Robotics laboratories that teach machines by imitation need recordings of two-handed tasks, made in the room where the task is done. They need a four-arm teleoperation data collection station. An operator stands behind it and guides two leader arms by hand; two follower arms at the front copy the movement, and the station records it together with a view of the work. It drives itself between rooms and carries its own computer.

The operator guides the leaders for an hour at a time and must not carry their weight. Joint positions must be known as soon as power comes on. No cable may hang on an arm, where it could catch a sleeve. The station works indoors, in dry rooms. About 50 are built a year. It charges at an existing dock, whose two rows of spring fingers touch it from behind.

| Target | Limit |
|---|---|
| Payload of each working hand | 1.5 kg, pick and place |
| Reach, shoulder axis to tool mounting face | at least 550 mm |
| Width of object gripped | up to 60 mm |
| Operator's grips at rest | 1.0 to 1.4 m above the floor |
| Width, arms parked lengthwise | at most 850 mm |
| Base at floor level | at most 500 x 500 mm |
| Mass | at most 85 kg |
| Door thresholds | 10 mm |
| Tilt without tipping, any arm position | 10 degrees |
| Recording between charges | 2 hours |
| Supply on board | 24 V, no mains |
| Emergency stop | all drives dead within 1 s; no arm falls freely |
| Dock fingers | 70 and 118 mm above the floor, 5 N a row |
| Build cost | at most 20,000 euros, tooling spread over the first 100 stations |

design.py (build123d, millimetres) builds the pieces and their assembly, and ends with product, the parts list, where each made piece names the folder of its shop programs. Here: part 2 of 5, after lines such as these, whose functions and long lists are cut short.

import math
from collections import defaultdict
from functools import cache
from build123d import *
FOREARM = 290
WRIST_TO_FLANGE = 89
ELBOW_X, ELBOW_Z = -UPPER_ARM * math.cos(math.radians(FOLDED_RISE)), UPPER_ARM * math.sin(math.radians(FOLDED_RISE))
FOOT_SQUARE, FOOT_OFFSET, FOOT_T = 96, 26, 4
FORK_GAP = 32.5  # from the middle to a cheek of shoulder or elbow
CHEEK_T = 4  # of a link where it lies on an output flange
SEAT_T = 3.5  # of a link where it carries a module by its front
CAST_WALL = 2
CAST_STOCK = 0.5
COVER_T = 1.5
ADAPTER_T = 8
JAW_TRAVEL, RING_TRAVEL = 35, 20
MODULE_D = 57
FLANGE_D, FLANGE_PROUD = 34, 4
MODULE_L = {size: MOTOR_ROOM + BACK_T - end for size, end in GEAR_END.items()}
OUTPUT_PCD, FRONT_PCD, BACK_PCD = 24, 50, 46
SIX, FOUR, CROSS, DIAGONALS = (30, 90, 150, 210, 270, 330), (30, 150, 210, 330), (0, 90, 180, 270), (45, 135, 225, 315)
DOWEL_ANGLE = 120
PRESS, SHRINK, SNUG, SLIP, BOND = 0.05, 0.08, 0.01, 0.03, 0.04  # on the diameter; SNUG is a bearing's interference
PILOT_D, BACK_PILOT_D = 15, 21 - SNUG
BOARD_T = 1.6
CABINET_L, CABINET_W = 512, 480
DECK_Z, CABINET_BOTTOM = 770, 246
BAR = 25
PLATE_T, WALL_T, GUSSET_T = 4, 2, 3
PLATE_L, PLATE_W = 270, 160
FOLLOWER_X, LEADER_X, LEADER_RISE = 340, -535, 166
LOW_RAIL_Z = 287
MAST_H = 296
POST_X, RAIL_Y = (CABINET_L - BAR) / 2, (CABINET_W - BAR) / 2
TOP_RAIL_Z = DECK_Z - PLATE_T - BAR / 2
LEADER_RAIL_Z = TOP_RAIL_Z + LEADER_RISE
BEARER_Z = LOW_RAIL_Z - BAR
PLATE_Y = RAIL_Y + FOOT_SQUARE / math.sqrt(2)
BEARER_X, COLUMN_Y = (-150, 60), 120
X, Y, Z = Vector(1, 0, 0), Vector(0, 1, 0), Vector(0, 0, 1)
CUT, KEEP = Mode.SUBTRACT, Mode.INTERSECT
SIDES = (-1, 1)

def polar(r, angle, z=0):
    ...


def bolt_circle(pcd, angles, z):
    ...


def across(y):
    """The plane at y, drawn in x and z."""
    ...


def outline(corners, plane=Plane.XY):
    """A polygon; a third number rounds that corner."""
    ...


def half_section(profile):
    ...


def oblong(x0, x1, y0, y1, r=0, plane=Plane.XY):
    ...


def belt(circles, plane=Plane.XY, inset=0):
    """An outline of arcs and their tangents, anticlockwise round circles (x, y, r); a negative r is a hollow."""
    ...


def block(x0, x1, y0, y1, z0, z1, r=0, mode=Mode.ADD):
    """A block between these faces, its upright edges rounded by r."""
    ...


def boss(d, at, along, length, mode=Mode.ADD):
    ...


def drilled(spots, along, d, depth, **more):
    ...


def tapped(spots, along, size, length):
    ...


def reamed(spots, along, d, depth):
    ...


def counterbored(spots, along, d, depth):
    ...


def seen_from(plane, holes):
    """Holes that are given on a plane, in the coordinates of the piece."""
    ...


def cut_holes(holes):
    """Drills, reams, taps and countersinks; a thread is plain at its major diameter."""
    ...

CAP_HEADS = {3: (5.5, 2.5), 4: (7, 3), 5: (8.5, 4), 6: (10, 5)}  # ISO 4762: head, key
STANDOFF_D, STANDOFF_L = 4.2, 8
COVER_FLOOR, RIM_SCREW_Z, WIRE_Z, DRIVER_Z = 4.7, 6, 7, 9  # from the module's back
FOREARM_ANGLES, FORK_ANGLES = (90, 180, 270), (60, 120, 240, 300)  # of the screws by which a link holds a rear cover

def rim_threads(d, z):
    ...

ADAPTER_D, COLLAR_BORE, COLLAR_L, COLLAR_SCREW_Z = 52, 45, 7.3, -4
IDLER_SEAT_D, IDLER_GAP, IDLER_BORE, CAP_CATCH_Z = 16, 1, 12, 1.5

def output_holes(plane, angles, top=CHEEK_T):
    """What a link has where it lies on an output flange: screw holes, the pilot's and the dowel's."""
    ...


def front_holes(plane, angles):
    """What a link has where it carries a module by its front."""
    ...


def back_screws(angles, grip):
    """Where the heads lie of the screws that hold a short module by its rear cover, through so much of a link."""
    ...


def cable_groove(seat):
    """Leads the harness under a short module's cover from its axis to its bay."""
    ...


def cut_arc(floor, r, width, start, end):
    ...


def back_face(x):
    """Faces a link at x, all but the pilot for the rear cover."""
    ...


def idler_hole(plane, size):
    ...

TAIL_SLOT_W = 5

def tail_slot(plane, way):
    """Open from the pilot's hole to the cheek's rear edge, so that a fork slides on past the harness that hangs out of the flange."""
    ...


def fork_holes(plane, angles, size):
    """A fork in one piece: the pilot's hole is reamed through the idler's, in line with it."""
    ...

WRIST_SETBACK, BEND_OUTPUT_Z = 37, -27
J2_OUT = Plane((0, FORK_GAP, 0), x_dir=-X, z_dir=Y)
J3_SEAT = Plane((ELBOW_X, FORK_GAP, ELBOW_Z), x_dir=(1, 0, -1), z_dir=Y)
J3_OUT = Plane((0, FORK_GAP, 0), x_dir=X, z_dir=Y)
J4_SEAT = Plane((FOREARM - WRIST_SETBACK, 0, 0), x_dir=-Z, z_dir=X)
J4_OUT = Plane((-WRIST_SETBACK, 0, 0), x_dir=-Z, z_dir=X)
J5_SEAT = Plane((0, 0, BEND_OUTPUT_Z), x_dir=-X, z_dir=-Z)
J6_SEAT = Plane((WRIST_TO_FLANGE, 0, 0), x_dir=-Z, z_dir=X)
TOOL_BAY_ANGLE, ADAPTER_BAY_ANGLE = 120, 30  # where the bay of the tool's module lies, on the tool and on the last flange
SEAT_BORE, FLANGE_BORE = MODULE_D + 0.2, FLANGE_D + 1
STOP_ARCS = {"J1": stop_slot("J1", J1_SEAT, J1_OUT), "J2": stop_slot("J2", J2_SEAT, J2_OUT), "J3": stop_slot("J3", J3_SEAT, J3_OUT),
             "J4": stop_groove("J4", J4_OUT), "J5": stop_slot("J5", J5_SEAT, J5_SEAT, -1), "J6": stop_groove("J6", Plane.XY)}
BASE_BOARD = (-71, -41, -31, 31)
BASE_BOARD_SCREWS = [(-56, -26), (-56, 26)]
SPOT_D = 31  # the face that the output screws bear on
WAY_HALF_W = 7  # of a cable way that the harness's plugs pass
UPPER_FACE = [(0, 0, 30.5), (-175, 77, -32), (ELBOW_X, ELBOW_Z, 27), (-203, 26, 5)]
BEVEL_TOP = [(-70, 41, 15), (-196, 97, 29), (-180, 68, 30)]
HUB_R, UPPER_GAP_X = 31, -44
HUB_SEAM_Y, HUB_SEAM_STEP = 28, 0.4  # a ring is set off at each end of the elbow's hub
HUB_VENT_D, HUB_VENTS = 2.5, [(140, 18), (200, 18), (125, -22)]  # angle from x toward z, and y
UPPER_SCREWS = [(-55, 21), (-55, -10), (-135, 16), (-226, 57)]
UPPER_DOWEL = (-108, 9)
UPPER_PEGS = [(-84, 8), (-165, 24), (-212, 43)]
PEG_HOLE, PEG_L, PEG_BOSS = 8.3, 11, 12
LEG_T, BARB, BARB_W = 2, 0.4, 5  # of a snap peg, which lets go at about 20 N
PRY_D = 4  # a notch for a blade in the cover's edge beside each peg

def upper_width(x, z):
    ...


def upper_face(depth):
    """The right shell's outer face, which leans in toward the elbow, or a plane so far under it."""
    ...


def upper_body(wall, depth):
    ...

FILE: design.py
def upper_panel(depth, rim):
    """The white cover's outline on the face."""
    with BuildSketch(upper_face(depth)) as panel:
        add(belt(UPPER_FACE, inset=rim))
        add(belt(BEVEL_TOP, inset=-rim), mode=CUT)
        with Locations((ELBOW_X, ELBOW_Z)):
            Circle(HUB_R + rim, mode=CUT)
    return panel.sketch


@cache
def upper_shell_casting(side):
    cheek = FORK_GAP + CHEEK_T
    with BuildPart() as casting:
        add(upper_body(0, 0))
        add(upper_body(CAST_WALL, COVER_T + CAST_WALL), mode=CUT)
        boss(2 * HUB_R, (ELBOW_X, CAST_STOCK, ELBOW_Z), -Y, HUB_SEAM_Y + CAST_STOCK)
        boss(2 * (HUB_R - HUB_SEAM_STEP), (ELBOW_X, CAST_STOCK, ELBOW_Z), -Y, FORK_GAP)
        for x, z in [*UPPER_SCREWS, UPPER_DOWEL]:
            boss(9 if side < 0 else 7, (x, CAST_STOCK, z), -Y, upper_width(x, z) - 2)
        for x, z in UPPER_PEGS:
            boss(PEG_BOSS, (x, PEG_L - upper_width(x, z), z), -Y, PEG_L - 2.5)
        extrude(upper_panel(COVER_T, 1), 5, dir=-Y, mode=CUT)
        block(UPPER_GAP_X, 40, CAST_STOCK - FORK_GAP, 5, -40, 45, mode=CUT)
        extrude(belt([(0, 0, 28), (-37, 26, 5), (-37, -14, 5)], across(-cheek)), 10, dir=-Y, mode=CUT)
        boss(SPOT_D, (0, -cheek, 0), -Y, CAST_STOCK)
        way = [(-18, -50), (-18, -cheek), (-24, 1.6 - cheek), (UPPER_GAP_X - 1.5, 1.6 - cheek, 4), (-60, 10 - cheek), (-60, -50)]
        extrude(outline(way), 9, dir=Z, mode=CUT)  # cable way over the fork's wall, 4.3 high under the cover
        block(-72, UPPER_GAP_X - 3, -50, -30, 0, 9, mode=CUT)
        depth = FORK_GAP - FLANGE_PROUD if side > 0 else 2 * FORK_GAP
        boss(SEAT_BORE - 2 * CAST_STOCK, (ELBOW_X, CAST_STOCK, ELBOW_Z), -Y, depth, CUT)
        if side > 0:
            mirror(about=Plane.XZ, mode=Mode.REPLACE)
        else:  # cable way into the elbow's module
            extrude(oblong(25, HUB_R + 1, -WAY_HALF_W, WAY_HALF_W, plane=J3_SEAT.offset(1 - FORK_GAP)), 26.8, dir=-Y, mode=CUT)
    return casting.part


UPPER_SCREW_SEAT = 6


def upper_shell_holes(side):
    pegs = drilled([(x, side * upper_width(x, z), z) for x, z in UPPER_PEGS], -side * Y, PEG_HOLE, PEG_L + 1)
    seam = [(x, 0, z) for x, z in UPPER_SCREWS]
    dowel = reamed([(UPPER_DOWEL[0], 0, UPPER_DOWEL[1])], side * Y, 3, 6)
    outward = [(Plane.XZ.from_local_coords(polar(1, angle)), y) for angle, y in HUB_VENTS if y * side > 0]
    vents = [h for out, y in outward for h in drilled([out * HUB_R + (ELBOW_X, y, ELBOW_Z)], -out, HUB_VENT_D, 3)]
    if side > 0:
        return pegs + dowel + vents + tapped(seam, Y, 3, 8) + output_holes(J2_OUT, SIX) + front_holes(J3_SEAT, SIX)
    wells = [h for x, z in UPPER_SCREWS for h in counterbored([(x, -upper_width(x, z), z)], Y, 6, upper_width(x, z) - UPPER_SCREW_SEAT)]
    return pegs + dowel + vents + wells + drilled(seam, -Y, 3.2, UPPER_SCREW_SEAT + 1) + idler_hole(J2_OUT, "long")


@cache
def make_upper_shell(side):
    with BuildPart() as shell:
        add(upper_shell_casting(side))
        block(-300, 40, 0, -side * 2, -40, 140, mode=CUT)
        block(UPPER_GAP_X + 1, 40, 0, side * FORK_GAP, -40, 45, mode=CUT)
        boss(SEAT_BORE, (ELBOW_X, FORK_GAP - FLANGE_PROUD, ELBOW_Z), -Y, 70, CUT)
        boss(FLANGE_BORE, J3_SEAT.origin, -Y, 6, CUT)
        boss(SPOT_D + 1, (0, side * (FORK_GAP + CHEEK_T), 0), side * Y, 1, CUT)
        if side > 0:
            cut_arc(*STOP_ARCS["J3"])
        cut_holes(upper_shell_holes(side))
    return shell.part


def snap_peg(catch, along, length, hole=PEG_HOLE):
    """Two legs whose barbs catch at this point, and let go over a ramp of 45 degrees; the peg comes from so far back."""
    r = hole / 2
    with BuildPart() as peg:
        revolve(half_section([(0, -0.25), (r - 0.3, -0.25), (r + BARB, BARB + 0.05), (r + BARB, 0.8), (r - 0.3, 2.4), (0, 2.4)]))
        block(-hole, hole, -BARB_W / 2, BARB_W / 2, -1, 3, mode=KEEP)
        revolve(half_section([(0, -length), (r - 0.15, -length), (r - 0.15, 3, 0.5), (0, 3)]))
        block(LEG_T - r, r - LEG_T, -hole, hole, 2 - PEG_L, 3, mode=CUT)
    return Plane(Vector(catch), x_dir=X, z_dir=along).location * peg.part


def pry_notch(panel, near):
    """Notches a side cover where its outline comes nearest to this point."""
    edge, _ = panel.wire().closest_points(Vector(near))
    boss(PRY_D, (edge.X, -60, edge.Z), Y, 120, CUT)


@cache
def make_upper_cover(side):
    with BuildPart() as cover:
        panel = upper_panel(COVER_T, 1.3)
        extrude(panel, COVER_T + 0.2, dir=-Y)
        for x, z in UPPER_PEGS:
            pry_notch(panel, (x, -upper_width(x, z), z - PEG_BOSS))
            add(snap_peg((x, PEG_L - upper_width(x, z), z), Y, PEG_L - 0.7))
        if side > 0:
            mirror(about=Plane.XZ, mode=Mode.REPLACE)
    return cover.part


# Forearm: x, half width, half height, corner radius, crown of the sides in degrees
FOREARM_END = FOREARM - WRIST_SETBACK - MODULE_L["short"]
FOREARM_ROWS = [(-35, 44.5, 31.5, 2, 1), (-18, 44.5, 31, 2, 1), (-1, 44.5, 30.5, 2, 1), (16, 44.5, 30, 2, 1), (33, 44.3, 29, 2, 1), (50, 42, 27.5, 2, 1),
                (67, 36, 25, 2, 2), (84, 28.5, 22, 2, 3), (101, 22.5, 19.5, 2.5, 4), (118, 19, 17.5, 3, 5), (135, 17, 16.5, 3.5, 6),
                (152, 16, 16, 5, 7), (165, 17, 17, 8, 10), (175, 20, 20, 14, 15), (185, 24.5, 24.5, 22, 20), (194, 27.5, 27.5, 27, 22),
                (FOREARM_END, MODULE_D / 2, MODULE_D / 2, 28, 22)]
# Its covers: x, half width of the arm over them, half height
PANEL_ROWS = [(0, 44.5, 28), (16, 44.5, 27.5), (33, 44.3, 26.5), (50, 42, 25), (67, 36, 22), (84, 28.5, 19), (101, 22.5, 16.5),
              (118, 19, 14.5), (135, 17, 13), (152, 16, 12), (174, 18.5, 12)]
PANEL_TIP = (190, 26.5)
THROAT_X, THROAT_LEAN = 44, 20  # the wall that closes the elbow's fork
FOREARM_PEGS = [(72, 11), (135, 6.5)]
WEB_T = 2


def forearm_section(x, w, h, r, crown):
    """Four crowned sides and four round corners."""
    k = math.tan(math.radians(crown / 2))
    cy, cz = ((w - r) - k * (h - r)) / (1 - k * k), ((h - r) - k * (w - r)) / (1 - k * k)
    corner = [Vector(cy, cz) + polar(r, a) for a in (crown, 45, 90 - crown)]
    half = [Vector(w, 0), *corner, Vector(0, h), *[Vector(-p.X, p.Y) for p in corner[::-1]]]
    points = half + [-p for p in half]
    with BuildSketch(Plane.YZ.offset(x)) as section:
        with BuildLine():
            for n in range(1, 16, 2):
                ThreePointArc(points[n], points[(n + 1) % 16], points[(n + 2) % 16])
        make_face()
    return section.sketch


def forearm_panel(y, inset):
    """The cover's outline seen from the side."""
    top = [(x, h - inset) for x, _, h in PANEL_ROWS]
    bottom = [(x, -h) for x, h in top]
    with BuildSketch(across(y)) as panel:
        with BuildLine():
            Spline(*top, tangents=(X, X))
            Spline(*bottom, tangents=(X, X))
            ThreePointArc(top[0], (-top[0][1], 0), bottom[0])
            ThreePointArc(top[-1], (sum(top[-1]), 0), bottom[-1])
        make_face()
    return panel.sketch


def forearm_layer(inset, thickness):
    """A layer in the left cover's outline, from the floor of its recess outward."""
    floor = [(x, w - COVER_T) for x, w, *_ in [*FOREARM_ROWS[:2], *PANEL_ROWS, PANEL_TIP]]
    roof = [(x, w + thickness) for x, w in floor]
    with BuildPart() as layer:
        with BuildSketch():
            with BuildLine():
                Spline(*floor)
                Spline(*roof)
                Line(floor[0], roof[0])
                Line(floor[-1], roof[-1])
            make_face()
        extrude(amount=35, both=True)
        extrude(forearm_panel(0, inset), 70, dir=Y, mode=KEEP)
    return layer.part


def throat(x, y):
    """All that lies behind the fork's leaning wall, if that crosses the axis at x."""
    lean = 40 * math.tan(math.radians(THROAT_LEAN))
    return outline([(-40, -40), (x + lean, -40), (x - lean, 40), (-40, 40)], across(y))


@cache
def forearm_pocket():
    with BuildPart() as pocket:
        extrude(forearm_panel(WEB_T / 2, 0.8), 60, dir=Y)
        extrude(throat(THROAT_X + 2.5, 0), FORK_GAP + CHEEK_T, dir=Y, mode=CUT)
        boss(SPOT_D, (0, FORK_GAP, 0), Y, CHEEK_T + CAST_STOCK, CUT)
    return pocket.part


@cache
def forearm_casting():
    with BuildPart() as casting:
        loft([forearm_section(*row) for row in FOREARM_ROWS])
        extrude(belt([(0, 0, HUB_R), (FOREARM, 0, 120)], across(-60)), 120, dir=Y, mode=KEEP)
        extrude(throat(THROAT_X, CAST_STOCK - FORK_GAP), 2 * (FORK_GAP - CAST_STOCK), dir=Y, mode=CUT)
        for hollow in (forearm_layer(0, 12), forearm_pocket()):
            add(hollow, mode=CUT)
            mirror(hollow, Plane.XZ, mode=CUT)
        boss(MODULE_D - 1, (FOREARM_END, 0, 0), X, CAST_STOCK)
        boss(BACK_PILOT_D + 2, (FOREARM_END, 0, 0), X, 3)
    return casting.part


FOREARM_GRIP, SCREW_WELL_L = 7, 28  # one screw of the roll module lies in a well on top, the other two under the covers
WELL_LIPS = [h for a in FOREARM_ANGLES for h in drilled([polar(27.5, a, -MODULE_L["short"] - 12.5)], -polar(1, a), 5, 3)]  # take off the wells' feather edges
FOREARM_HOLES = (fork_holes(J3_OUT, SIX, "long") + drilled([(FOREARM_END + 3, 0, 0)], -X, 16, 34)
                 + seen_from(J4_SEAT, drilled(back_screws(FOREARM_ANGLES, FOREARM_GRIP + SCREW_WELL_L), Z, 7.5, SCREW_WELL_L + 0.1)
                             + drilled(back_screws(FOREARM_ANGLES, FOREARM_GRIP - 0.65), Z, 3.2, FOREARM_GRIP + 1, countersink=5.42) + WELL_LIPS)
                 + seen_from(J4_SEAT, drilled(bolt_circle(37, DIAGONALS, -MODULE_L["short"]), -Z, 13, 13))  # to lighten it
                 + drilled([(x, WEB_T / 2, side * z) for x, z in FOREARM_PEGS for side in SIDES], -Y, PEG_HOLE, WEB_T + 1))


@cache
def make_forearm():
    with BuildPart() as forearm:
        add(forearm_casting())
        back_face(FOREARM_END)
        cable_groove(J4_SEAT)
        extrude(throat(THROAT_X - 1, -FORK_GAP), 2 * FORK_GAP, dir=Y, mode=CUT)
        for side in SIDES:
            boss(SPOT_D + 1, (0, side * (FORK_GAP + CHEEK_T), 0), side * Y, 1, CUT)
        tail_slot(J3_OUT, -X)
        cut_holes(FOREARM_HOLES)
    return forearm.part


@cache
def make_slot_plug():
    """Fills the slot in the forearm's left cheek. It is shut in by the pilot bush, by the rim behind its wings, and by the cover"""
    half, cheek, (_, outside, recess) = TAIL_SLOT_W / 2 - 0.1, FORK_GAP + CHEEK_T, PANEL_ROWS[0]
    with BuildPart() as plug:
        boss(2 * (recess - 1), (0, cheek, 0), Y, outside - COVER_T - cheek)
        block(-HUB_R, 4 - recess, 0, outside, -TAIL_SLOT_W, TAIL_SLOT_W, mode=KEEP)
        block(-HUB_R, 4 - recess, FORK_GAP + 0.3, outside, -half, half)
        block(-HUB_R, -PILOT_D / 2 - 0.2, FORK_GAP + 0.3, cheek, -half, half)
        boss(2 * HUB_R, (0, 0, 0), Y, outside, KEEP)
        boss(2 * recess, (0, outside - COVER_T - 0.1, 0), Y, 2 * COVER_T, CUT)
    return plug.part


@cache
def make_forearm_cover():
    with BuildPart() as cover:
        add(forearm_layer(1.3, 1.5).moved(Pos(0, -1, 0)))  # the narrow end is thicker
        block(60, FOREARM, 0, 50, -30, 30, mode=KEEP)
        add(forearm_layer(0.3, COVER_T + 0.2))
        for x, z in FOREARM_PEGS:
            under = min(p.Y for p, _ in cover.part.find_intersection_points(Axis((x, 0, z), Y)))
            add(snap_peg((x, -WEB_T / 2, z), -Y, under + WEB_T / 2 + 2.5))
        add(forearm_layer(1, 10).moved(Pos(0, COVER_T + 0.21, 0)), mode=CUT)
        for x, z in FOREARM_PEGS:
            pry_notch(forearm_panel(0, 0.3), (x - PEG_HOLE, 0, z))
    return cover.part


SADDLE_HALF_W, SADDLE_TOP = 22, 22.5
SADDLE_BACK, SADDLE_FACE = -WRIST_SETBACK - 3, CHEEK_T - WRIST_SETBACK
SADDLE_ROOM_D = 36  # for screw heads and cable
RING_TOP = BEND_OUTPUT_Z + FLANGE_PROUD
# Two of the module's rim screws pass through ears of the cradle, so that it is held at both ends
CRADLE_D, EAR_HALF_W, EAR_SEAT_R, EAR_ANGLES, EAR_SCREW_Z = MODULE_D + 0.15, 25, 31.5, (45, 315), RIM_SCREW_Z - MODULE_L["short"]
EAR_HOLES = [h for a in EAR_ANGLES for h in drilled([polar(EAR_SEAT_R + 5, a, EAR_SCREW_Z)], -polar(1, a), 8, 4.3)
             + drilled([polar(EAR_SEAT_R + 0.1, a, EAR_SCREW_Z)], -polar(1, a), 2.7, 4, countersink=5.8)]
SADDLE_HOLES = output_holes(J4_OUT, FOUR) + front_holes(J5_SEAT, FOUR) + seen_from(J5_SEAT, EAR_HOLES)


@cache
def wrist_saddle_casting():
    with BuildPart() as casting:
        boss(MODULE_D, (SADDLE_BACK, 0, 0), X, SADDLE_FACE - SADDLE_BACK)
        block(-WRIST_SETBACK, -20, -SADDLE_HALF_W, SADDLE_HALF_W, RING_TOP - SEAT_T, SADDLE_TOP)
        block(-26, -16, -EAR_HALF_W, EAR_HALF_W, BEND_OUTPUT_Z - EAR_SCREW_Z - 5.5, SADDLE_TOP)
        boss(MODULE_D + 2, (0, 0, RING_TOP + CAST_STOCK), -Z, SEAT_T + CAST_STOCK)
        boss(CRADLE_D - 2 * CAST_STOCK, (0, 0, RING_TOP + CAST_STOCK), Z, 60, CUT)
        boss(SADDLE_ROOM_D, (SADDLE_FACE + CAST_STOCK, 0, 0), X, 20, CUT)
    return casting.part


@cache
def make_wrist_saddle():
    with BuildPart() as saddle:
        add(wrist_saddle_casting())
        boss(CRADLE_D, (0, 0, RING_TOP), Z, 60, CUT)
        boss(FLANGE_BORE, (0, 0, RING_TOP), -Z, SEAT_T, CUT)
        boss(FLANGE_BORE, J4_OUT.origin, -X, 4, CUT)
        boss(SPOT_D, (SADDLE_FACE, 0, 0), X, 1, CUT)
        cut_arc(*STOP_ARCS["J4"])
        cut_arc(*STOP_ARCS["J5"])
        cut_holes(SADDLE_HOLES)
    return saddle.part


FORK_FACE, FORK_BACK, FORK_HALF_W = WRIST_TO_FLANGE - MODULE_L["short"], 31, 19
FORK_LOW = BEND_OUTPUT_Z - CHEEK_T
FORK_ROOF = BEND_OUTPUT_Z + MODULE_L["short"] + IDLER_GAP
FORK_TOP, FORK_TOP_R, CAP_D = 31, 30.5, 52
CAP_EDGE = [(0, 0, CAP_D / 2), (21, 0, 12)]  # a drop that points at the hand
TRAY_SCREWS = [((FORK_FACE + FORK_BACK) / 2, side * 13) for side in SIDES]
FORK_FLANGE_D, FORK_GRIP = 54, 3
FORK_HOLES = (fork_holes(J5_SEAT, FOUR, "short") + seen_from(J6_SEAT, drilled(back_screws(FORK_ANGLES, 0), -Z, 3.2, FORK_GRIP + 1))
              + tapped([(*p, FORK_LOW) for p in TRAY_SCREWS], Z, 3, 8.5))


@cache
def wrist_fork_casting():
    low, floor, roof = FORK_LOW - CAST_STOCK, BEND_OUTPUT_Z + CAST_STOCK, FORK_ROOF - CAST_STOCK
    with BuildPart() as casting:
        extrude(belt([(0, 0, FORK_TOP_R), (FORK_FACE, 0, FORK_HALF_W)], Plane.XY.offset(roof)), FORK_TOP - roof, dir=Z)
        chamfer(casting.edges().group_by(Axis.Z)[-1], 1.5)
        block(FORK_FACE + CAST_STOCK, 60, -40, 40, roof, FORK_TOP, mode=CUT)
        block(0, FORK_FACE + CAST_STOCK, -FORK_HALF_W, FORK_HALF_W, low, FORK_TOP - 2.5)
        boss(2 * FORK_HALF_W, (0, 0, low), Z, floor - low)
        extrude(oblong(-40, FORK_BACK, floor, roof, 0.6, Plane.XZ), 40, both=True, mode=CUT)
        boss(FORK_FLANGE_D, (FORK_FACE - FORK_GRIP, 0, 0), X, FORK_GRIP + CAST_STOCK)
        for head in back_screws(FORK_ANGLES, FORK_GRIP):
            boss(6.6, J6_SEAT.from_local_coords(head), -X, FORK_FACE - FORK_BACK, CUT)
        boss(BACK_PILOT_D + 2, (FORK_FACE, 0, 0), X, 3)
    return casting.part


@cache
def make_wrist_fork():
    with BuildPart() as fork:
        add(wrist_fork_casting())
        block(-40, 60, -40, 40, FORK_LOW - 1, FORK_LOW, mode=CUT)
        block(-40, FORK_BACK, -40, 40, BEND_OUTPUT_Z, FORK_ROOF, mode=CUT)
        back_face(FORK_FACE)
        extrude(belt(CAP_EDGE, Plane.XY.offset(FORK_ROOF + CHEEK_T)), 5, dir=Z, mode=CUT)
        tail_slot(J5_SEAT, -X)
        cut_holes(FORK_HOLES)
    return fork.part


@cache
def make_wrist_cap():
    play = 0.3
    with BuildPart() as cap:
        extrude(belt(CAP_EDGE, inset=play), 4.5, dir=Z)
        chamfer(cap.edges().group_by(Axis.Z)[-1], 0.8)
        chamfer(cap.edges().group_by(Axis.Z)[0], 0.4)
        extrude(belt(CAP_EDGE, inset=play + 2), 2.5, dir=Z, mode=CUT)
        through = CHEEK_T + IDLER_GAP + CAP_CATCH_Z
        add(snap_peg((0, 0, -through), -Z, through + 3, IDLER_BORE))  # catches behind the step in the idler pin
        boss(PRY_D, (0, CAP_D / 2 - play, 0), Z, 5, CUT)
    return cap.part


TRAY_LOW, TRAY_END, TRAY_WALL, TRAY_NOSE_R = -41, 77, 1.5, 8
WRIST_BOARD, WRIST_BOARD_Z = (43, 74, -12.5, 16.5), -36
WRIST_BOARD_SCREWS = [(57, 13), (70, 13)]
WRIST_MOUTH, WRIST_PIGTAIL, TOOL_LEAD = (44, 2.5), (68, 0), (59, -8.5)  # where the harness comes and goes, and the tool socket's lead
SOCKET_X, SOCKET_Z, SOCKET_W, SOCKET_H = 57, -30, 15, 6


def round_tray_nose(inset):
    low, end = TRAY_LOW + inset, TRAY_END - inset
    extrude(outline([(-MODULE_D, low), (end, low, TRAY_NOSE_R - inset), (end, 0), (-MODULE_D, 0)], Plane.XZ), MODULE_D, both=True, mode=KEEP)


@cache
def make_wrist_tray():
    with BuildPart() as room:
        block(0, TRAY_END - TRAY_WALL, TRAY_WALL - FORK_HALF_W, FORK_HALF_W - TRAY_WALL, TRAY_LOW, 0, 2.5)
        round_tray_nose(TRAY_WALL)
    with BuildPart() as tray:
        block(FORK_FACE + 0.3, TRAY_END, -FORK_HALF_W, FORK_HALF_W, FORK_LOW, -22.5, 4)
        plan = [(0, 0, FORK_HALF_W), (TRAY_END - 4, 4 - FORK_HALF_W, 4), (TRAY_END - 4, FORK_HALF_W - 4, 4)]
        extrude(belt(plan, Plane.XY.offset(TRAY_LOW)), FORK_LOW - TRAY_LOW)
        with BuildSketch(Plane.XY.offset(FORK_LOW)):  # a tongue closes the slot in the fork's cheek
            Circle(FORK_HALF_W)
            Rectangle(MODULE_D, TAIL_SLOT_W - 0.4, align=(Align.MAX, Align.CENTER), mode=KEEP)
        extrude(amount=CHEEK_T - 0.4)
        boss(2 * (FORK_HALF_W - TRAY_WALL), (0, 0, TRAY_LOW + TRAY_WALL), Z, 20, CUT)
        add(room.part, mode=CUT)
        boss(MODULE_D + 0.8, (FORK_FACE, 0, 0), X, 50, CUT)
        for x, y in TRAY_SCREWS:
            boss(9, (x, y, TRAY_LOW), Z, FORK_LOW - TRAY_LOW)
        for x, y in WRIST_BOARD_SCREWS:
            boss(6, (x, y, TRAY_LOW), Z, WRIST_BOARD_Z - TRAY_LOW)
        block(WRIST_BOARD[0], WRIST_BOARD[1], WRIST_BOARD[2] - 1, WRIST_BOARD[2] + 1, TRAY_LOW, WRIST_BOARD_Z)
        round_tray_nose(0)
        block(SOCKET_X - SOCKET_W / 2 - 0.2, SOCKET_X + SOCKET_W / 2 + 0.2, -25, -15, SOCKET_Z - SOCKET_H / 2, SOCKET_Z + SOCKET_H / 2 + 0.4, mode=CUT)
        cut_holes(drilled([(*p, TRAY_LOW) for p in TRAY_SCREWS], Z, 3.4, 11, countersink=6.72) + drilled([(*p, TRAY_LOW) for p in WRIST_BOARD_SCREWS], Z, 1.7, 6))
    return tray.part


@cache
def make_tool_socket():
    """XT30 (2+2): two power and two signal pins."""
    with BuildPart() as socket:
        block(-SOCKET_W / 2, SOCKET_W / 2, -SOCKET_H / 2, SOCKET_H / 2, -6, 0.5)
        block(0.8 - SOCKET_W / 2, SOCKET_W / 2 - 0.8, 0.8 - SOCKET_H / 2, SOCKET_H / 2 - 0.8, -4, 1, 1, CUT)
        for x, y, d in ((-4.3, 0, 2), (0.7, 0, 2), (4.7, -1, 0.8), (4.7, 1, 0.8)):
            boss(d, (x, y, -4), Z, 4)
    return socket.part


def oblong_board(edges, screws, hole):
    with BuildPart() as board:
        block(*edges, 0, BOARD_T)
        cut_holes(drilled([(*p, 0) for p in screws], Z, hole, BOARD_T))
    return board.part


@cache
def make_pedestal_board():
    return oblong_board(BASE_BOARD, BASE_BOARD_SCREWS, 3.2)


@cache
def make_wrist_board():
    return oblong_board(WRIST_BOARD, WRIST_BOARD_SCREWS, 2.4)


# A tool comes off as a closed unit: its collar is held on this spigot by four screws from outside
ADAPTER_ANGLES, ADAPTER_LEDGE = (90, 150, 270, 330), ADAPTER_T - COLLAR_L - 0.2
ADAPTER_SEAT = Plane((0, 0, ADAPTER_T + MODULE_L["short"]), x_dir=polar(1, ADAPTER_BAY_ANGLE))
ADAPTER_PROFILE = [(PILOT_D / 2, ADAPTER_T, 0.4), ((COLLAR_BORE - SLIP) / 2, ADAPTER_T, 0.4), ((COLLAR_BORE - SLIP) / 2, ADAPTER_LEDGE),
                   (ADAPTER_D / 2, ADAPTER_LEDGE, 0.3), (ADAPTER_D / 2, -3, 0.5), (18, -3), (18, 0), (PILOT_D / 2, 0)]
ADAPTER_HOLES = (counterbored(bolt_circle(OUTPUT_PCD, ADAPTER_ANGLES, ADAPTER_T), -Z, 6, ADAPTER_T - CHEEK_T)
                 + drilled(bolt_circle(OUTPUT_PCD, ADAPTER_ANGLES, CHEEK_T), -Z, 3.2, CHEEK_T + 1) + reamed(bolt_circle(OUTPUT_PCD, [DOWEL_ANGLE], 0), Z, 3, ADAPTER_T + 1))
ADAPTER_THREADS = seen_from(ADAPTER_SEAT, rim_threads(COLLAR_BORE, COLLAR_SCREW_Z - MODULE_L["short"]))


@cache
def make_tool_adapter():
    with BuildPart() as adapter:
        revolve(half_section(ADAPTER_PROFILE))
        cut_arc(*STOP_ARCS["J6"])
        cable_groove(ADAPTER_SEAT)
        cut_holes(ADAPTER_HOLES + ADAPTER_THREADS)
    return adapter.part

# ---------------------------------------------------------------- Tools, drawn on their module's output face: x to the right, y down, z forward

GEAR_MODULE, PINION_TEETH, BACKLASH = 1, 18, 0.08
PITCH_R = GEAR_MODULE * PINION_TEETH / 2
TEETH_FROM, TEETH_TO, DRIVE_SQUARE = 7.5, 13.5, 7
RACKS = {"gripper": (-20, range(-2, 14)), "handle": (-33, range(-2, 9))}  # where each begins, and its tooth gaps
RACK_TO, RACK_BACK = 58, 17.5
JAW_X = 50.5  # the middle of a carriage, open; shut, the pads meet and the carriages stay apart
RACK_SCREWS, RACK_PIN = [(RACK_TO - back, 14) for back in (13.5, 3.5)], (10, 14)
HUB_PROFILE = [(0, TEETH_TO), (4.5, TEETH_TO, 0.4), (4.5, TEETH_FROM), (6, TEETH_FROM), (6, CHEEK_T), (15.5, CHEEK_T, 0.3), (15.5, 0, 0.3),
               ((PILOT_D - SLIP) / 2, 0), ((PILOT_D - SLIP) / 2, -2.5, 0.4), (0, -2.5)]
HUB_HOLES = drilled(bolt_circle(OUTPUT_PCD, FOUR, CHEEK_T), -Z, 3.2, 5) + reamed(bolt_circle(OUTPUT_PCD, [DOWEL_ANGLE], CHEEK_T), -Z, 3, 5)
RACK_HOLES = tapped([(*p, TEETH_TO) for p in RACK_SCREWS], -Z, 3, 7) + reamed([(*RACK_PIN, TEETH_TO)], -Z, 3, 7)


@cache
def make_pinion_hub():
    with BuildPart() as hub:
        revolve(half_section(HUB_PROFILE))
        with BuildSketch(Plane.XY.offset(TEETH_FROM)):
            Circle(8)
            Rectangle(DRIVE_SQUARE - BOND, DRIVE_SQUARE - BOND, mode=CUT)
        extrude(amount=8, mode=CUT)
        cut_holes(HUB_HOLES)
    return hub.part


@cache
def make_pinion():
    base, root, tip = PITCH_R * math.cos(math.radians(20)), PITCH_R - 1.25 * GEAR_MODULE, PITCH_R + GEAR_MODULE
    involute = lambda r: math.tan(math.acos(base / r)) - math.acos(base / r)
    half = lambda r: math.degrees((math.pi * GEAR_MODULE / 2 - BACKLASH) / (2 * PITCH_R) + involute(PITCH_R) - involute(r))
    step = 360 / PINION_TEETH
    with BuildPart() as pinion:
        with BuildSketch(Plane.XY.offset(TEETH_FROM)):
            with BuildLine():
                for k in range(PINION_TEETH):
                    a = 90 + k * step
                    for side in SIDES:
                        Line(polar(root, a + side * (half(base) + 1)), polar(base, a + side * half(base)))
                        ThreePointArc(*[polar(r, a + side * half(r)) for r in (base, PITCH_R, tip)])
                    Line(polar(tip, a - half(tip)), polar(tip, a + half(tip)))
                    Line(polar(root, a + half(base) + 1), polar(root, a + step - half(base) - 1))
            make_face()
            Rectangle(DRIVE_SQUARE, DRIVE_SQUARE, mode=CUT)
        extrude(amount=TEETH_TO - TEETH_FROM)
    return pinion.part


@cache
def make_rack(tool):
    start, gaps = RACKS[tool]
    half = lambda depth: (math.pi * GEAR_MODULE / 2 + BACKLASH) / 2 - depth * math.tan(math.radians(20))
    gap = [(side * half(d * GEAR_MODULE), d * GEAR_MODULE) for side, d in ((-1, -1.1), (1, -1.1), (1, 1.25), (-1, 1.25))]
    with BuildPart() as rack:
        block(start, RACK_TO, PITCH_R - GEAR_MODULE, RACK_BACK, TEETH_FROM, TEETH_TO)
        with BuildSketch():
            with Locations([(k * math.pi * GEAR_MODULE, PITCH_R) for k in gaps]):
                Polygon(*gap, align=None)
        extrude(amount=20, mode=CUT)
        cut_holes(RACK_HOLES)
    return rack.part


GUIDE_HALF_L, GUIDE_HALF_H, GUIDE_TOP, BRIDGE_T = 71, 20, 14, 3
RAIL_HALF_L, RAIL_Z = 64, GUIDE_TOP + BRIDGE_T
CARRIAGE_L, CARRIAGE_TOP = 28.9, RAIL_Z + 10  # MGN9C
CARRIAGE_SCREWS = [(i * 5, k * 7.5) for i in SIDES for k in SIDES]  # MGN9C
RAIL_SCREWS = (-50, -10, 10, 50)  # MGN9, on its pitch of 20
BRIDGE_SCREW_X = JAW_X + (CARRIAGE_L + CAP_HEADS[3][0]) / 2  # their heads stop the carriages
BRIDGE_SCREWS = [(side * BRIDGE_SCREW_X, y) for y in (5, -5) for side in (1, -1)]
GUIDE_VENT_X = 58
GUIDE_HOLES = (front_holes(Plane.XY, FOUR) + tapped([(*p, GUIDE_TOP) for p in BRIDGE_SCREWS], -Z, 3, 7)
               + drilled([(side * GUIDE_VENT_X, 0, SEAT_T - FLANGE_PROUD) for side in SIDES], -Z, 3.2, SEAT_T + 0.5))
BRIDGE_HOLES = tapped([(x, 0, BRIDGE_T) for x in RAIL_SCREWS], -Z, 3, 4)


@cache
def make_gripper_guide():
    with BuildPart() as guide:
        block(-GUIDE_HALF_L, GUIDE_HALF_L, -GUIDE_HALF_H, GUIDE_HALF_H, -FLANGE_PROUD, GUIDE_TOP, 3)
        boss(MODULE_D, (0, 0, -FLANGE_PROUD), Z, SEAT_T)
        fillet(guide.edges().filter_by(Axis.Z).filter_by_position(Axis.X, -MODULE_D / 2, MODULE_D / 2), 5)
        block(7 - GUIDE_HALF_L, GUIDE_HALF_L - 7, 2 - GUIDE_HALF_H, GUIDE_HALF_H - 2, SEAT_T - FLANGE_PROUD, GUIDE_TOP, 4.5, CUT)
        boss(FLANGE_BORE, (0, 0, 0), -Z, FLANGE_PROUD, CUT)
        cut_holes(GUIDE_HOLES)
    return guide.part


@cache
def make_rail_bridge():
    with BuildPart() as bridge:
        block(-GUIDE_HALF_L - 1, GUIDE_HALF_L + 1, -9.8, 9.8, 0, BRIDGE_T, 1.5)
        cut_holes(BRIDGE_HOLES + drilled([(*p, 0) for p in BRIDGE_SCREWS], Z, 3.4, 4))
    return bridge.part


@cache
def make_ball_rail():
    with BuildPart() as rail:
        block(-RAIL_HALF_L, RAIL_HALF_L, -4.5, 4.5, 0, 6.5)
        for side in SIDES:
            block(-RAIL_HALF_L, RAIL_HALF_L, side * 3.7, side * 5, 3.8, 5.3, mode=CUT)
        cut_holes(counterbored([(x, 0, 6.5) for x in range(-50, 51, 20)], -Z, 6, 3.5) + drilled([(x, 0, 3) for x in range(-50, 51, 20)], -Z, 3.5, 4))
    return rail.part


@cache
def make_carriage():
    with BuildPart() as carriage:
        block(-CARRIAGE_L / 2, CARRIAGE_L / 2, -10, 10, 2, 10)
        block(-15, 15, -4.53, 4.53, 0, 6.6, mode=CUT)
        for side in SIDES:
            block(-CARRIAGE_L / 2, CARRIAGE_L / 2, side * 3.73, side * 5, 3.83, 5.27)
        cut_holes(counterbored([(*p, 10) for p in CARRIAGE_SCREWS], -Z, 3, 4))
    return carriage.part


SLIDER = (JAW_X - 10, JAW_X + 10, -12, 18)
SLIDER_TOP, SLIDER_SEAT, FINGER_SCREW_Z = CARRIAGE_TOP + 8.5, CARRIAGE_TOP + 5.1, CARRIAGE_TOP + 3
SLIDER_SCREWS = [(JAW_X + x, y) for x, y in CARRIAGE_SCREWS]
SLIDER_HOLES = (counterbored([(*p, SLIDER_TOP) for p in SLIDER_SCREWS + RACK_SCREWS], -Z, 5.8, SLIDER_TOP - SLIDER_SEAT)
                + drilled([(*p, SLIDER_SEAT) for p in SLIDER_SCREWS], -Z, 3.2, 6) + drilled([(*p, SLIDER_SEAT) for p in RACK_SCREWS], -Z, 3.2, 19)
                + tapped([(JAW_X, SLIDER[2], FINGER_SCREW_Z)], Y, 3, 7.5))


@cache
def make_finger_slider():
    """Lies on the carriage and reaches down to the rack; the finger is socketed over it."""
    with BuildPart() as slider:
        block(*SLIDER, CARRIAGE_TOP, SLIDER_TOP)
        block(SLIDER[0], SLIDER[1], 10.5, RACK_BACK, TEETH_TO, CARRIAGE_TOP)
        cut_holes(SLIDER_HOLES)
    return slider.part


PAD_T, FINGER_ROOT, FINGER_TIP, FINGER_HALF_H, FINGER_OUT = 1.5, 25.5, 93, 22, 64


@cache
def make_finger():
    face = JAW_TRAVEL + PAD_T
    with BuildPart() as finger:
        loft([oblong(face, FINGER_OUT, -FINGER_HALF_H, FINGER_HALF_H, 1, Plane.XY.offset(z)) for z in (FINGER_ROOT, FINGER_ROOT + 9)]
             + [oblong(face, face + 3, -3, 3, 1, Plane.XY.offset(FINGER_TIP))], ruled=True)
        block(SLIDER[0] - 0.2, SLIDER[1] + 0.2, SLIDER[2], SLIDER[3] + 0.4, FINGER_ROOT, SLIDER_TOP, mode=CUT)
        block(face, FINGER_OUT, -10.4, 10.4, FINGER_ROOT, CARRIAGE_TOP + 0.3, mode=CUT)
        cut_holes(drilled([(JAW_X, -FINGER_HALF_H, FINGER_SCREW_Z)], Y, 3.4, 11, countersink=6.72))
    return finger.part


@cache
def make_finger_pad():
    with BuildPart() as pad:
        extrude(outline([(50, -15, 2), (FINGER_TIP - 1, -2, 1), (FINGER_TIP - 1, 2, 1), (50, 15, 2)]), PAD_T)
    return pad.part


HANDLE_HALF_W, HANDLE_TOP, HANDLE_LOW, HANDLE_FACE = 33, -29, 34, TEETH_FROM - 0.05
RACK_ROOF_HALF_W, RACK_WING_TOP, RACK_GUIDE_TOP, RACK_GUIDE_SCREWS = 20, TEETH_TO - 0.3, 16, [(0, -22), (0, 22)]
GRIP_D, GRIP_L, GRIP_Z, GRIP_FOOT_SCREWS = 25, 100, -20, [(-9.5, 30.5), (9.5, 30.5)]
HANDLE_SCREWS = [(p.X, p.Y) for p in bolt_circle(FRONT_PCD, FOUR, 0)] + GRIP_FOOT_SCREWS
HANDLE_HOLES = (counterbored([(*p, HANDLE_FACE) for p in HANDLE_SCREWS], -Z, 5.8, HANDLE_FACE + FLANGE_PROUD - SEAT_T)
                + drilled([(*p, SEAT_T - FLANGE_PROUD) for p in HANDLE_SCREWS], -Z, 3.2, 4) + tapped([(*p, HANDLE_FACE) for p in RACK_GUIDE_SCREWS], -Z, 3, 12.5))


@cache
def make_handle_plate():
    with BuildPart() as plate:
        block(-HANDLE_HALF_W, HANDLE_HALF_W, HANDLE_TOP, HANDLE_LOW + 1, -FLANGE_PROUD, HANDLE_FACE, 8)
        boss(FLANGE_BORE, (0, 0, -FLANGE_PROUD), Z, 20, CUT)
        cut_holes(HANDLE_HOLES)
    return plate.part


RACK_GUIDE_HOLES = drilled([(*p, HANDLE_FACE) for p in RACK_GUIDE_SCREWS], Z, 3.4, 9.5)
PINION_ROOM_D, PINION_ROOM_TOP = 21, TEETH_TO + 0.7  # a recess in the roof, over the pinion and its hub


@cache
def make_rack_guide():
    """Two channels for the racks, and the slots that their stop pins run in. Low wings, which the levers pass over,
    carry the channels out to the plate's width, so that a pull on a ring can't cock its rack."""
    with BuildPart() as guide:
        block(-HANDLE_HALF_W, HANDLE_HALF_W, -26, 26, HANDLE_FACE, RACK_WING_TOP, 5)
        block(-RACK_ROOF_HALF_W, RACK_ROOF_HALF_W, -26, 26, HANDLE_FACE, RACK_GUIDE_TOP)
        with BuildSketch():
            Rectangle(22, 22)
            with Locations([(0, side * (PITCH_R - GEAR_MODULE + RACK_BACK) / 2) for side in SIDES]):
                Rectangle(3 * HANDLE_HALF_W, RACK_BACK - PITCH_R + GEAR_MODULE + 0.16)
        extrude(amount=TEETH_TO + 0.1, mode=CUT)
        boss(PINION_ROOM_D, (0, 0, 0), Z, PINION_ROOM_TOP, CUT)
        with BuildSketch():
            with Locations([(side * (RACK_PIN[0] - RING_TRAVEL / 2), side * RACK_PIN[1]) for side in SIDES]):
                SlotOverall(RING_TRAVEL + 3, 3.6)
        extrude(amount=RACK_GUIDE_TOP, mode=CUT)
        cut_holes(RACK_GUIDE_HOLES)
    return guide.part


GRIP_FOOT_BACK = GRIP_Z - 15
GRIP_FOOT_HOLES = tapped([(*p, -FLANGE_PROUD) for p in GRIP_FOOT_SCREWS], -Z, 3, 6) + tapped([(0, HANDLE_LOW, GRIP_Z)], -Y, 5, 7.5)


@cache
def make_grip_foot():
    with BuildPart() as foot:
        block(-14, 14, 26, HANDLE_LOW, GRIP_FOOT_BACK, -FLANGE_PROUD)
        boss(SEAT_BORE, (0, 0, 0), -Z, 50, CUT)
        cut_holes(GRIP_FOOT_HOLES)
    return foot.part


GRIP_FLOOR = 5
GRIP_PROFILE = [(10, GRIP_L), (GRIP_D / 2, GRIP_L, 1), (GRIP_D / 2, 0, 0.4), (2.75, 0), (2.75, GRIP_FLOOR), (10, GRIP_FLOOR)]


@cache
def make_grip():
    with BuildPart() as grip:
        revolve(half_section(GRIP_PROFILE))
    return grip.part


RING_AT, RING_D, RING_BORE, LEVER_TOP = (52, 48), 32, 25, 24
RING_FROM, RING_TO = TEETH_TO + 2, TEETH_TO + 10  # clear of the other rack, also when a finger pulls the ring back


@cache
def make_ring_lever(side):
    """side 1 hangs from the lower rack on the right, side -1 from the upper one on the left."""
    x, y = side * RING_AT[0], RING_AT[1]
    screws = [(side * u, side * v, LEVER_TOP) for u, v in RACK_SCREWS]
    with BuildPart() as lever:
        block(side * (RACK_ROOF_HALF_W + RING_TRAVEL + 0.3), side * 59, side * 8, side * 20, TEETH_TO, LEVER_TOP, 1.5)
        block(x - 5, x + 5, side * 14, y, RING_FROM, RING_TO)
        boss(RING_D, (x, y, RING_FROM), Z, RING_TO - RING_FROM)
        for z, way in ((RING_FROM, Z), (RING_TO, -Z)):
            cut_holes(drilled([(x, y, z)], way, RING_BORE, 9, countersink=RING_BORE + 3))
        cut_holes(counterbored(screws, -Z, 6, 4) + drilled(screws, -Z, 3.4, 12))
    return lever.part


# ---------------------------------------------------------------- Cabinet

SLOT = [(-3.25, 12.5), (-3.25, 10.5), (-7, 10.5), (-7, 8.4), (-3.1, 4.5)]  # half a slot of the 25 series
CORE_D, CORE_HALF = 5, 4.5
STRUT_FOOT_Z = 630  # where the strut's lower edge meets the post
STRUT_DEPTH = BAR * math.sqrt(2)
STUB_X = (PLATE_L - BAR) / 2  # from the middle of a plate
CROSS_L, SIDE_L = CABINET_W - 2 * BAR, CABINET_L - 2 * BAR
STUB_L = 110
END_CAP_T = 2
CROSS_BEAM_X = -467
NUT_HOLE = 17  # of a corner bracket, from its heel
BRACKET_L, BRACKET_T = 28, 4
MITRE_GRIP = 6  # under the head of the screw that draws each mitre of a strut onto its bar


def strut_x(z, edge):
    """Where the 45 degree strut crosses this height: edge 0 is its lower edge, 0.5 its middle, 1 its upper edge."""
    return -CABINET_L / 2 - (z - STRUT_FOOT_Z) + edge * STRUT_DEPTH


def bar_section():
    side = [(-BAR / 2, BAR / 2 - 0.8), (0.8 - BAR / 2, BAR / 2), *SLOT, *[(-u, v) for u, v in SLOT[::-1]]]
    return [(u * c + v * s, v * c - u * s) for c, s in ((1, 0), (0, 1), (-1, 0), (0, -1)) for u, v in side]


def bar_joint(x, toward, d=6.4):
    """A cap screw passes here into the bar that lies toward that side; its head is let in to the core."""
    at = X * x - toward * (BAR / 2)
    return counterbored([at], toward, 10.5, BAR / 2 - CORE_HALF) + drilled([at], toward, d, BAR)


def bar_ends(*ends):
    return [h for x, way in ends for h in tapped([X * x], X * way, 6, 16)]


def top_rail(side):
    joints = [h for s in SIDES for h in bar_joint(s * POST_X, -Z) + bar_joint(FOLLOWER_X + s * STUB_X, side * Y)]
    return dict(start=strut_x(TOP_RAIL_Z, 1), end=FOLLOWER_X + PLATE_L / 2, bevels=(-45, 0), holes=joints)


def post(hand):
    length = TOP_RAIL_Z - BAR / 2 - CABINET_BOTTOM
    return dict(start=0, end=length, holes=bar_joint(LOW_RAIL_Z - CABINET_BOTTOM, Z) + bar_joint(BEARER_Z - CABINET_BOTTOM, hand * Y) + bar_ends((length, -1)))


def through_bar(length, holes=()):
    return dict(start=-length / 2, end=length / 2, holes=[*bar_ends((-length / 2, 1), (length / 2, -1)), *holes])


def strut_bar():
    length, holes = (-CABINET_L / 2 - strut_x(LEADER_RAIL_Z - BAR / 2, 0.5)) * math.sqrt(2), []
    for x, out in ((0, -X), (length, X)):
        seat, way = X * x - out * MITRE_GRIP * math.sqrt(2), (out + Z).normalized()
        holes += counterbored([seat - way * BAR], way, 10.5, BAR) + drilled([seat + way * MITRE_GRIP], -way, 5.3, MITRE_GRIP + 1)
    return dict(start=0, end=length, bevels=(45, -45), holes=holes)


BARS = {
    "top rail left": top_rail(1), "top rail right": top_rail(-1), "post a": post(1), "post b": post(-1),
    "cross rail": through_bar(CROSS_L), "mast rail": through_bar(CROSS_L, bar_joint(0, Z)), "side rail": through_bar(SIDE_L),
    "bearer": dict(start=-CABINET_W / 2, end=CABINET_W / 2, holes=[h for s in SIDES for h in bar_joint(s * RAIL_Y, Z, 5.3)]
                   + drilled([(s * COLUMN_Y, 0, BAR / 2) for s in SIDES], -Z, 6.4, BAR)),
    "strut": strut_bar(),
    "leader rail": dict(start=-PLATE_L / 2, end=PLATE_L / 2, holes=bar_joint(-STUB_X, Y) + bar_joint(STUB_X, Y)),
    "outrigger": dict(start=0, end=STUB_L, holes=bar_ends((0, 1))),
    "mast": dict(start=0, end=MAST_H, holes=bar_ends((0, 1))),
}


@cache
def make_bar(name):
    """A length of slotted profile along x."""
    start, end, holes = (BARS[name][word] for word in ("start", "end", "holes"))
    first, last = (BAR * math.tan(math.radians(a)) for a in BARS[name].get("bevels", (0, 0)))
    with BuildPart() as bar:
        with BuildSketch(Plane.YZ.offset(start - BAR)):
            Polygon(*bar_section(), align=None)
            Circle(CORE_D / 2, mode=CUT)
        extrude(amount=end - start + 2 * BAR, dir=X)
        extrude(outline([(start - first, -BAR), (end - last, -BAR), (end + last, BAR), (start + first, BAR)], Plane.XZ), BAR, both=True, mode=KEEP)
        if holes:
            cut_holes(holes)
    return bar.part


@cache
def make_end_cap():
    with BuildPart() as cap:
        block(-BAR / 2, BAR / 2, -BAR / 2, BAR / 2, 0, END_CAP_T, 1)
        revolve(half_section([(0, 0), (0, -7), ((CORE_D + PRESS) / 2, -7, 0.5), ((CORE_D + PRESS) / 2, 0)]))
    return cap.part


@cache
def make_slot_nut():
    """z = 0 is the profile's face. Its sprung ball bears on the slot's floor and keeps it where it is put."""
    half = [(3.1, -0.5), (3.1, -2), (5.8, -2), (5.8, -4.6), (4.1, -6.3)]
    with BuildPart() as nut:
        extrude(outline(half + [(-y, z) for y, z in half[::-1]], Plane.YZ.offset(-5)), 13.5, dir=X)
        boss(3, (5.5, 0, CORE_HALF - BAR / 2), Z, 2)  # the ball is drawn as a stud
        boss(5, (0, 0, 0), -Z, 7, CUT)
    return nut.part


@cache
def make_corner_bracket():
    """Its legs run along x and z from the heel."""
    with BuildPart() as bracket:
        extrude(outline([(0, 0), (BRACKET_L, 0), (BRACKET_L, BRACKET_T), (BRACKET_T, BRACKET_L), (0, BRACKET_L)], Plane.XZ), 12, both=True)
        block(BRACKET_T, 30, -9.5, 9.5, BRACKET_T, 30, mode=CUT)
        cut_holes(drilled([(NUT_HOLE, 0, 0)], Z, 5.5, BRACKET_T) + drilled([(0, 0, NUT_HOLE)], X, 5.5, BRACKET_T))
    return bracket.part


# Flat panels: thickness, outline, round holes (u, v, d) and windows (u0, u1, v0, v1)
SCREW_HOLE, SPARE_HOLE, GROMMET_HOLE, BUTTON_HOLE = 5.5, 5.5, 32, 16.2
PANEL_X, BUTTONS_Y, STOP_Y, DECK_GROMMET_Y = -179, (67, -80, -169), -125, 127
DISPLAY_W, DISPLAY_L = 28, 58
STOP_POLES = (-2.5, 2.5)
GROMMET_Z, WALL_GROMMETS_X, FRONT_GROMMETS_Y = 677, (-133, 0, 133), (-185, 185)
ANTENNA_AT = (101, 630)
ISOLATOR_AT, ISOLATOR_NECK, ISOLATOR_PITCH, ISOLATOR_T, CHARGE_SOCKET_AT = (-40, 520), 22, 58, 6, (60, 520)  # in the left wall
ISOLATOR_SCREWS = [(i * ISOLATOR_PITCH / 2, k * ISOLATOR_PITCH / 2) for i in SIDES for k in SIDES]
ISOLATOR_STUDS = [(i * 13, k * 13, -58) for i in SIDES for k in SIDES]
DOOR_HALF_W, DOOR_LOW, DOOR_HIGH = 207, CABINET_BOTTOM + 1, DECK_Z - PLATE_T - 1
HINGES_Z, HINGE_Y, HINGE_REACH, HINGE_PITCH = (312, 570), -212, 15.5, 28
HANDLE_Y, HANDLE_Z, HANDLE_PITCH, LATCH_AT = 150, 492, 100, (188, 385)
DECK_SIDE_SCREWS, DECK_REAR_SCREWS, DECK_FRONT_SCREWS = (-231, -85, 65, 178), (-190, -63, 63, 190), (-192, -72, 72, 192)
WALL_TOP_SCREWS, WALL_LOW_SCREWS = (-240, -112, 16, 144), (-80, 80)
WALL_POST_SCREWS = {-1: (LOW_RAIL_Z, 441, 596), 1: (LOW_RAIL_Z, 431, 574)}
FRONT_WALL_SCREWS = (330, 500, 670)
EARTH_SCREW_Z = 263  # at the foot of the left rear post
PLATE_SCREWS_Y = (-25, 25)
PLATE_FEET = [(p.X, p.Y) for p in bolt_circle(FOOT_SQUARE * math.sqrt(2), CROSS, 0)]
PLATE_REAR, PLATE_INNER = FOLLOWER_X - PLATE_L / 2, PLATE_Y - PLATE_W / 2
LOW_GUSSET_RAIL, LOW_GUSSET_STRUT, LOW_GUSSET_SPARE = (-318, -288), (714, 694), (-348, TOP_RAIL_Z, 4)
HIGH_GUSSET_RAIL, HIGH_GUSSET_STRUT = (-594, -562), (885, 865)
FLOOR_Z, FLOOR_T = BEARER_Z + BAR / 2, 3
# What stands on the floor: middle x, y, length, width, height
UNITS = {"Battery": (-150, 0, 175, 185, 175), "Charger": (0, 0, 55, 150, 40), "Computer": (150, -125, 120, 130, 55), "Router": (150, 141, 85, 115, 30),
         "USB hub": (-10, -165, 110, 45, 24), "Converter": (-100, 163, 75, 70, 32), "Contactor": (-110, -165, 45, 60, 50),
         "Main fuse": (-195, -165, 25, 60, 25), "Fuse block": (-195, 165, 40, 60, 25), "Safety relay": (10, 160, 45, 75, 100),
         "Brake relay": (85, 160, 30, 50, 45), "Braking resistor": (-45, 0, 25, 100, 25)}
UNIT_EAR_L, UNIT_EAR_T, UNIT_PITCH, TERMINAL_H, CLINCH_HOLE = 14, 2, 80, 5, 5.4
FLOOR_GROMMET_AT, CLIP_Z = (90, 0), 622
POWER_BOARD, POWER_BOARD_SCREWS = (105, 195, -38, 68), [(x, y) for x in (110, 190) for y in (-33, 63)]
POWER_STUDS, ARM_PLUGS, CONTROL_PLUG = [(115, 8), (115, 22)], [(185, y) for y in (-8, 11, 30, 49)], (174, -32)


def unit_screws(x, y, length, width, _):
    along = [side * UNIT_PITCH / 2 for side in SIDES] if length > 100 else [0]
    return [(x + u, y + side * (width + UNIT_EAR_L) / 2) for u in along for side in SIDES]


def screw_holes(spots, d=SCREW_HOLE):
    return [(*p, d) for p in spots]


def side_wall(extra):
    top, notch = DECK_Z - PLATE_T, TOP_RAIL_Z - BAR / 2 - 0.3
    edge = [(-CABINET_L / 2, CABINET_BOTTOM), (CABINET_L / 2, CABINET_BOTTOM), (CABINET_L / 2, top), (PLATE_REAR + BAR + 0.3, top),
            (PLATE_REAR + BAR + 0.3, notch), (PLATE_REAR - 0.3, notch), (PLATE_REAR - 0.3, top), (-CABINET_L / 2, top)]
    screws = ([(x, TOP_RAIL_Z) for x in (*WALL_TOP_SCREWS, PLATE_REAR - NUT_HOLE)] + [(x, LOW_RAIL_Z) for x in WALL_LOW_SCREWS]
              + [(end * POST_X, z) for end in SIDES for z in WALL_POST_SCREWS[end]])
    spare = [(-45, TOP_RAIL_Z), (0, LOW_RAIL_Z), (-POST_X, 498), (POST_X, 498)]
    return WALL_T, edge, screw_holes(screws) + screw_holes(spare, SPARE_HOLE) + [(x, GROMMET_Z, GROMMET_HOLE) for x in WALL_GROMMETS_X] + extra, []


def deck():
    half = [(-CABINET_L / 2 - WALL_T, -CABINET_W / 2 - WALL_T, 2), (PLATE_REAR - 0.3, -CABINET_W / 2 - WALL_T), (PLATE_REAR - 0.3, 0.3 - PLATE_INNER),
            (CABINET_L / 2 + WALL_T, 0.3 - PLATE_INNER)]
    screws = ([(x, s * RAIL_Y) for x in DECK_SIDE_SCREWS for s in SIDES] + [(-POST_X, y) for y in DECK_REAR_SCREWS]
              + [(POST_X, y) for y in (*DECK_FRONT_SCREWS, -BAR / 2 - NUT_HOLE, BAR / 2 + NUT_HOLE)])
    spare = [(x, s * RAIL_Y) for x in (-200, -7) for s in SIDES] + [(-POST_X, 0)]
    fittings = [(PANEL_X, y, BUTTON_HOLE) for y in (*BUTTONS_Y, STOP_Y)] + [(PANEL_X, DECK_GROMMET_Y, GROMMET_HOLE), (POST_X, 0, 6.6)]
    return (PLATE_T, half + [(c[0], -c[1], *c[2:]) for c in half[::-1]], screw_holes(screws) + screw_holes(spare, SPARE_HOLE) + fittings,
            [(PANEL_X - DISPLAY_W / 2, PANEL_X + DISPLAY_W / 2, -DISPLAY_L / 2, DISPLAY_L / 2)])


def corners(u0, u1, v0, v1, r=2):
    return [(u0, v0, r), (u1, v0, r), (u1, v1, r), (u0, v1, r)]


def on_strut(z, edge):
    return strut_x(z, edge), z


def low_gusset():
    top, low, end = TOP_RAIL_Z + BAR / 2 - 1, TOP_RAIL_Z - BAR / 2, LOW_GUSSET_STRUT[1] - 8
    edge = [(strut_x(low - 5, 0), top), on_strut(low - 5, 0), on_strut(end - STRUT_DEPTH / 4, 0), on_strut(end + STRUT_DEPTH / 4, 1), (*on_strut(low, 1), 1),
            (LOW_GUSSET_RAIL[1] + 11, low), (LOW_GUSSET_RAIL[1] + 11, top)]
    return GUSSET_T, edge, screw_holes([(x, TOP_RAIL_Z) for x in LOW_GUSSET_RAIL] + [on_strut(z, 0.5) for z in LOW_GUSSET_STRUT]) + [LOW_GUSSET_SPARE], []


def high_gusset():
    top, low, end = LEADER_RAIL_Z + BAR / 2 - 1, LEADER_RAIL_Z - BAR / 2, HIGH_GUSSET_STRUT[1] - 8
    edge = [(HIGH_GUSSET_RAIL[0] - 14, top), (HIGH_GUSSET_RAIL[0] - 14, low), on_strut(low, 0), on_strut(end - STRUT_DEPTH / 4, 0),
            on_strut(end + STRUT_DEPTH / 4, 1), on_strut(low, 1), (strut_x(low, 1), top)]
    return GUSSET_T, edge, screw_holes([(x, LEADER_RAIL_Z) for x in HIGH_GUSSET_RAIL] + [on_strut(z, 0.5) for z in HIGH_GUSSET_STRUT]), []


HINGE_SCREWS_Z = [z + s * HINGE_PITCH / 2 for z in HINGES_Z for s in SIDES]
COLUMNS = [(x, s * COLUMN_Y) for x in BEARER_X for s in SIDES]
SUPPLY_HOLES = [(*ISOLATOR_AT, ISOLATOR_NECK + 0.4), (*CHARGE_SOCKET_AT, BUTTON_HOLE)] + screw_holes([(ISOLATOR_AT[0] + u, ISOLATOR_AT[1] + v) for u, v in ISOLATOR_SCREWS])
PANELS = {
    "deck": deck(), "right wall": side_wall([(*ANTENNA_AT, 6.5)]), "left wall": side_wall(SUPPLY_HOLES), "low gusset": low_gusset(), "high gusset": high_gusset(),
    "front wall": (WALL_T, [(s * y, z) for s, run in ((1, 1), (-1, -1)) for y, z in [
        (CABINET_W / 2, CABINET_BOTTOM), (CABINET_W / 2, TOP_RAIL_Z - 13), (CROSS_L / 2 - 0.5, TOP_RAIL_Z - 13), (CROSS_L / 2 - 0.5, DECK_Z - PLATE_T)][::run]],
        screw_holes([(s * RAIL_Y, z) for s in SIDES for z in FRONT_WALL_SCREWS]) + [(y, GROMMET_Z, GROMMET_HOLE) for y in FRONT_GROMMETS_Y], []),
    "door": (WALL_T, corners(-DOOR_HALF_W, DOOR_HALF_W, DOOR_LOW, DOOR_HIGH), screw_holes([(HINGE_Y + HINGE_REACH, z) for z in HINGE_SCREWS_Z])
             + screw_holes([(HANDLE_Y, HANDLE_Z + s * HANDLE_PITCH / 2) for s in SIDES]) + [(*LATCH_AT, 10.2)], []),
    "arm plate": (PLATE_T, corners(-PLATE_L / 2, PLATE_L / 2, -PLATE_W / 2, PLATE_W / 2),
                  screw_holes(PLATE_FEET + [(s * STUB_X, y) for s in SIDES for y in PLATE_SCREWS_Y]) + [(0, 0, 32), (50, -48, 4), (-50, 48, 4)], []),
    "floor": (FLOOR_T, corners(-POST_X, POST_X, 1 - CROSS_L / 2, CROSS_L / 2 - 1), screw_holes(COLUMNS, 6.6) + [(*FLOOR_GROMMET_AT, GROMMET_HOLE)], []),
}
FLOOR_NUTS = [p for unit in UNITS.values() for p in unit_screws(*unit)]
FLOOR_HOLES = [h for spots, d in ((POWER_BOARD_SCREWS, STANDOFF_D), (FLOOR_NUTS, CLINCH_HOLE)) for h in reamed([(*p, FLOOR_T) for p in spots], -Z, d, 4)]


@cache
def make_panel(name):
    thickness, edge, holes, windows = PANELS[name]
    with BuildPart() as panel:
        with BuildSketch():
            add(outline(edge))
            for u, v, d in holes:
                with Locations((u, v)):
                    Circle(d / 2, mode=CUT)
            for window in windows:
                add(oblong(*window), mode=CUT)
        extrude(amount=thickness, dir=Z)
        if name == "floor":
            cut_holes(FLOOR_HOLES)
    return panel.part


@cache
def make_grommet(panel):
    """A membrane grommet with star slits; z = 0 is the panel's outer face."""
    r = GROMMET_HOLE / 2
    with BuildPart() as grommet:
        revolve(half_section([(2.6, 1), (r - 1, 1), (r, 2), (20, 2, 1), (20, 0), (r, 0), (r, -panel), (r + 0.8, -panel), (r - 0.5, -panel - 2),
                              (r - 2, -panel - 2), (r - 2, 0), (2.6, 0)]))
        with PolarLocations(8, 8):
            Box(11.5, 0.6, 4, mode=CUT)
    return grommet.part
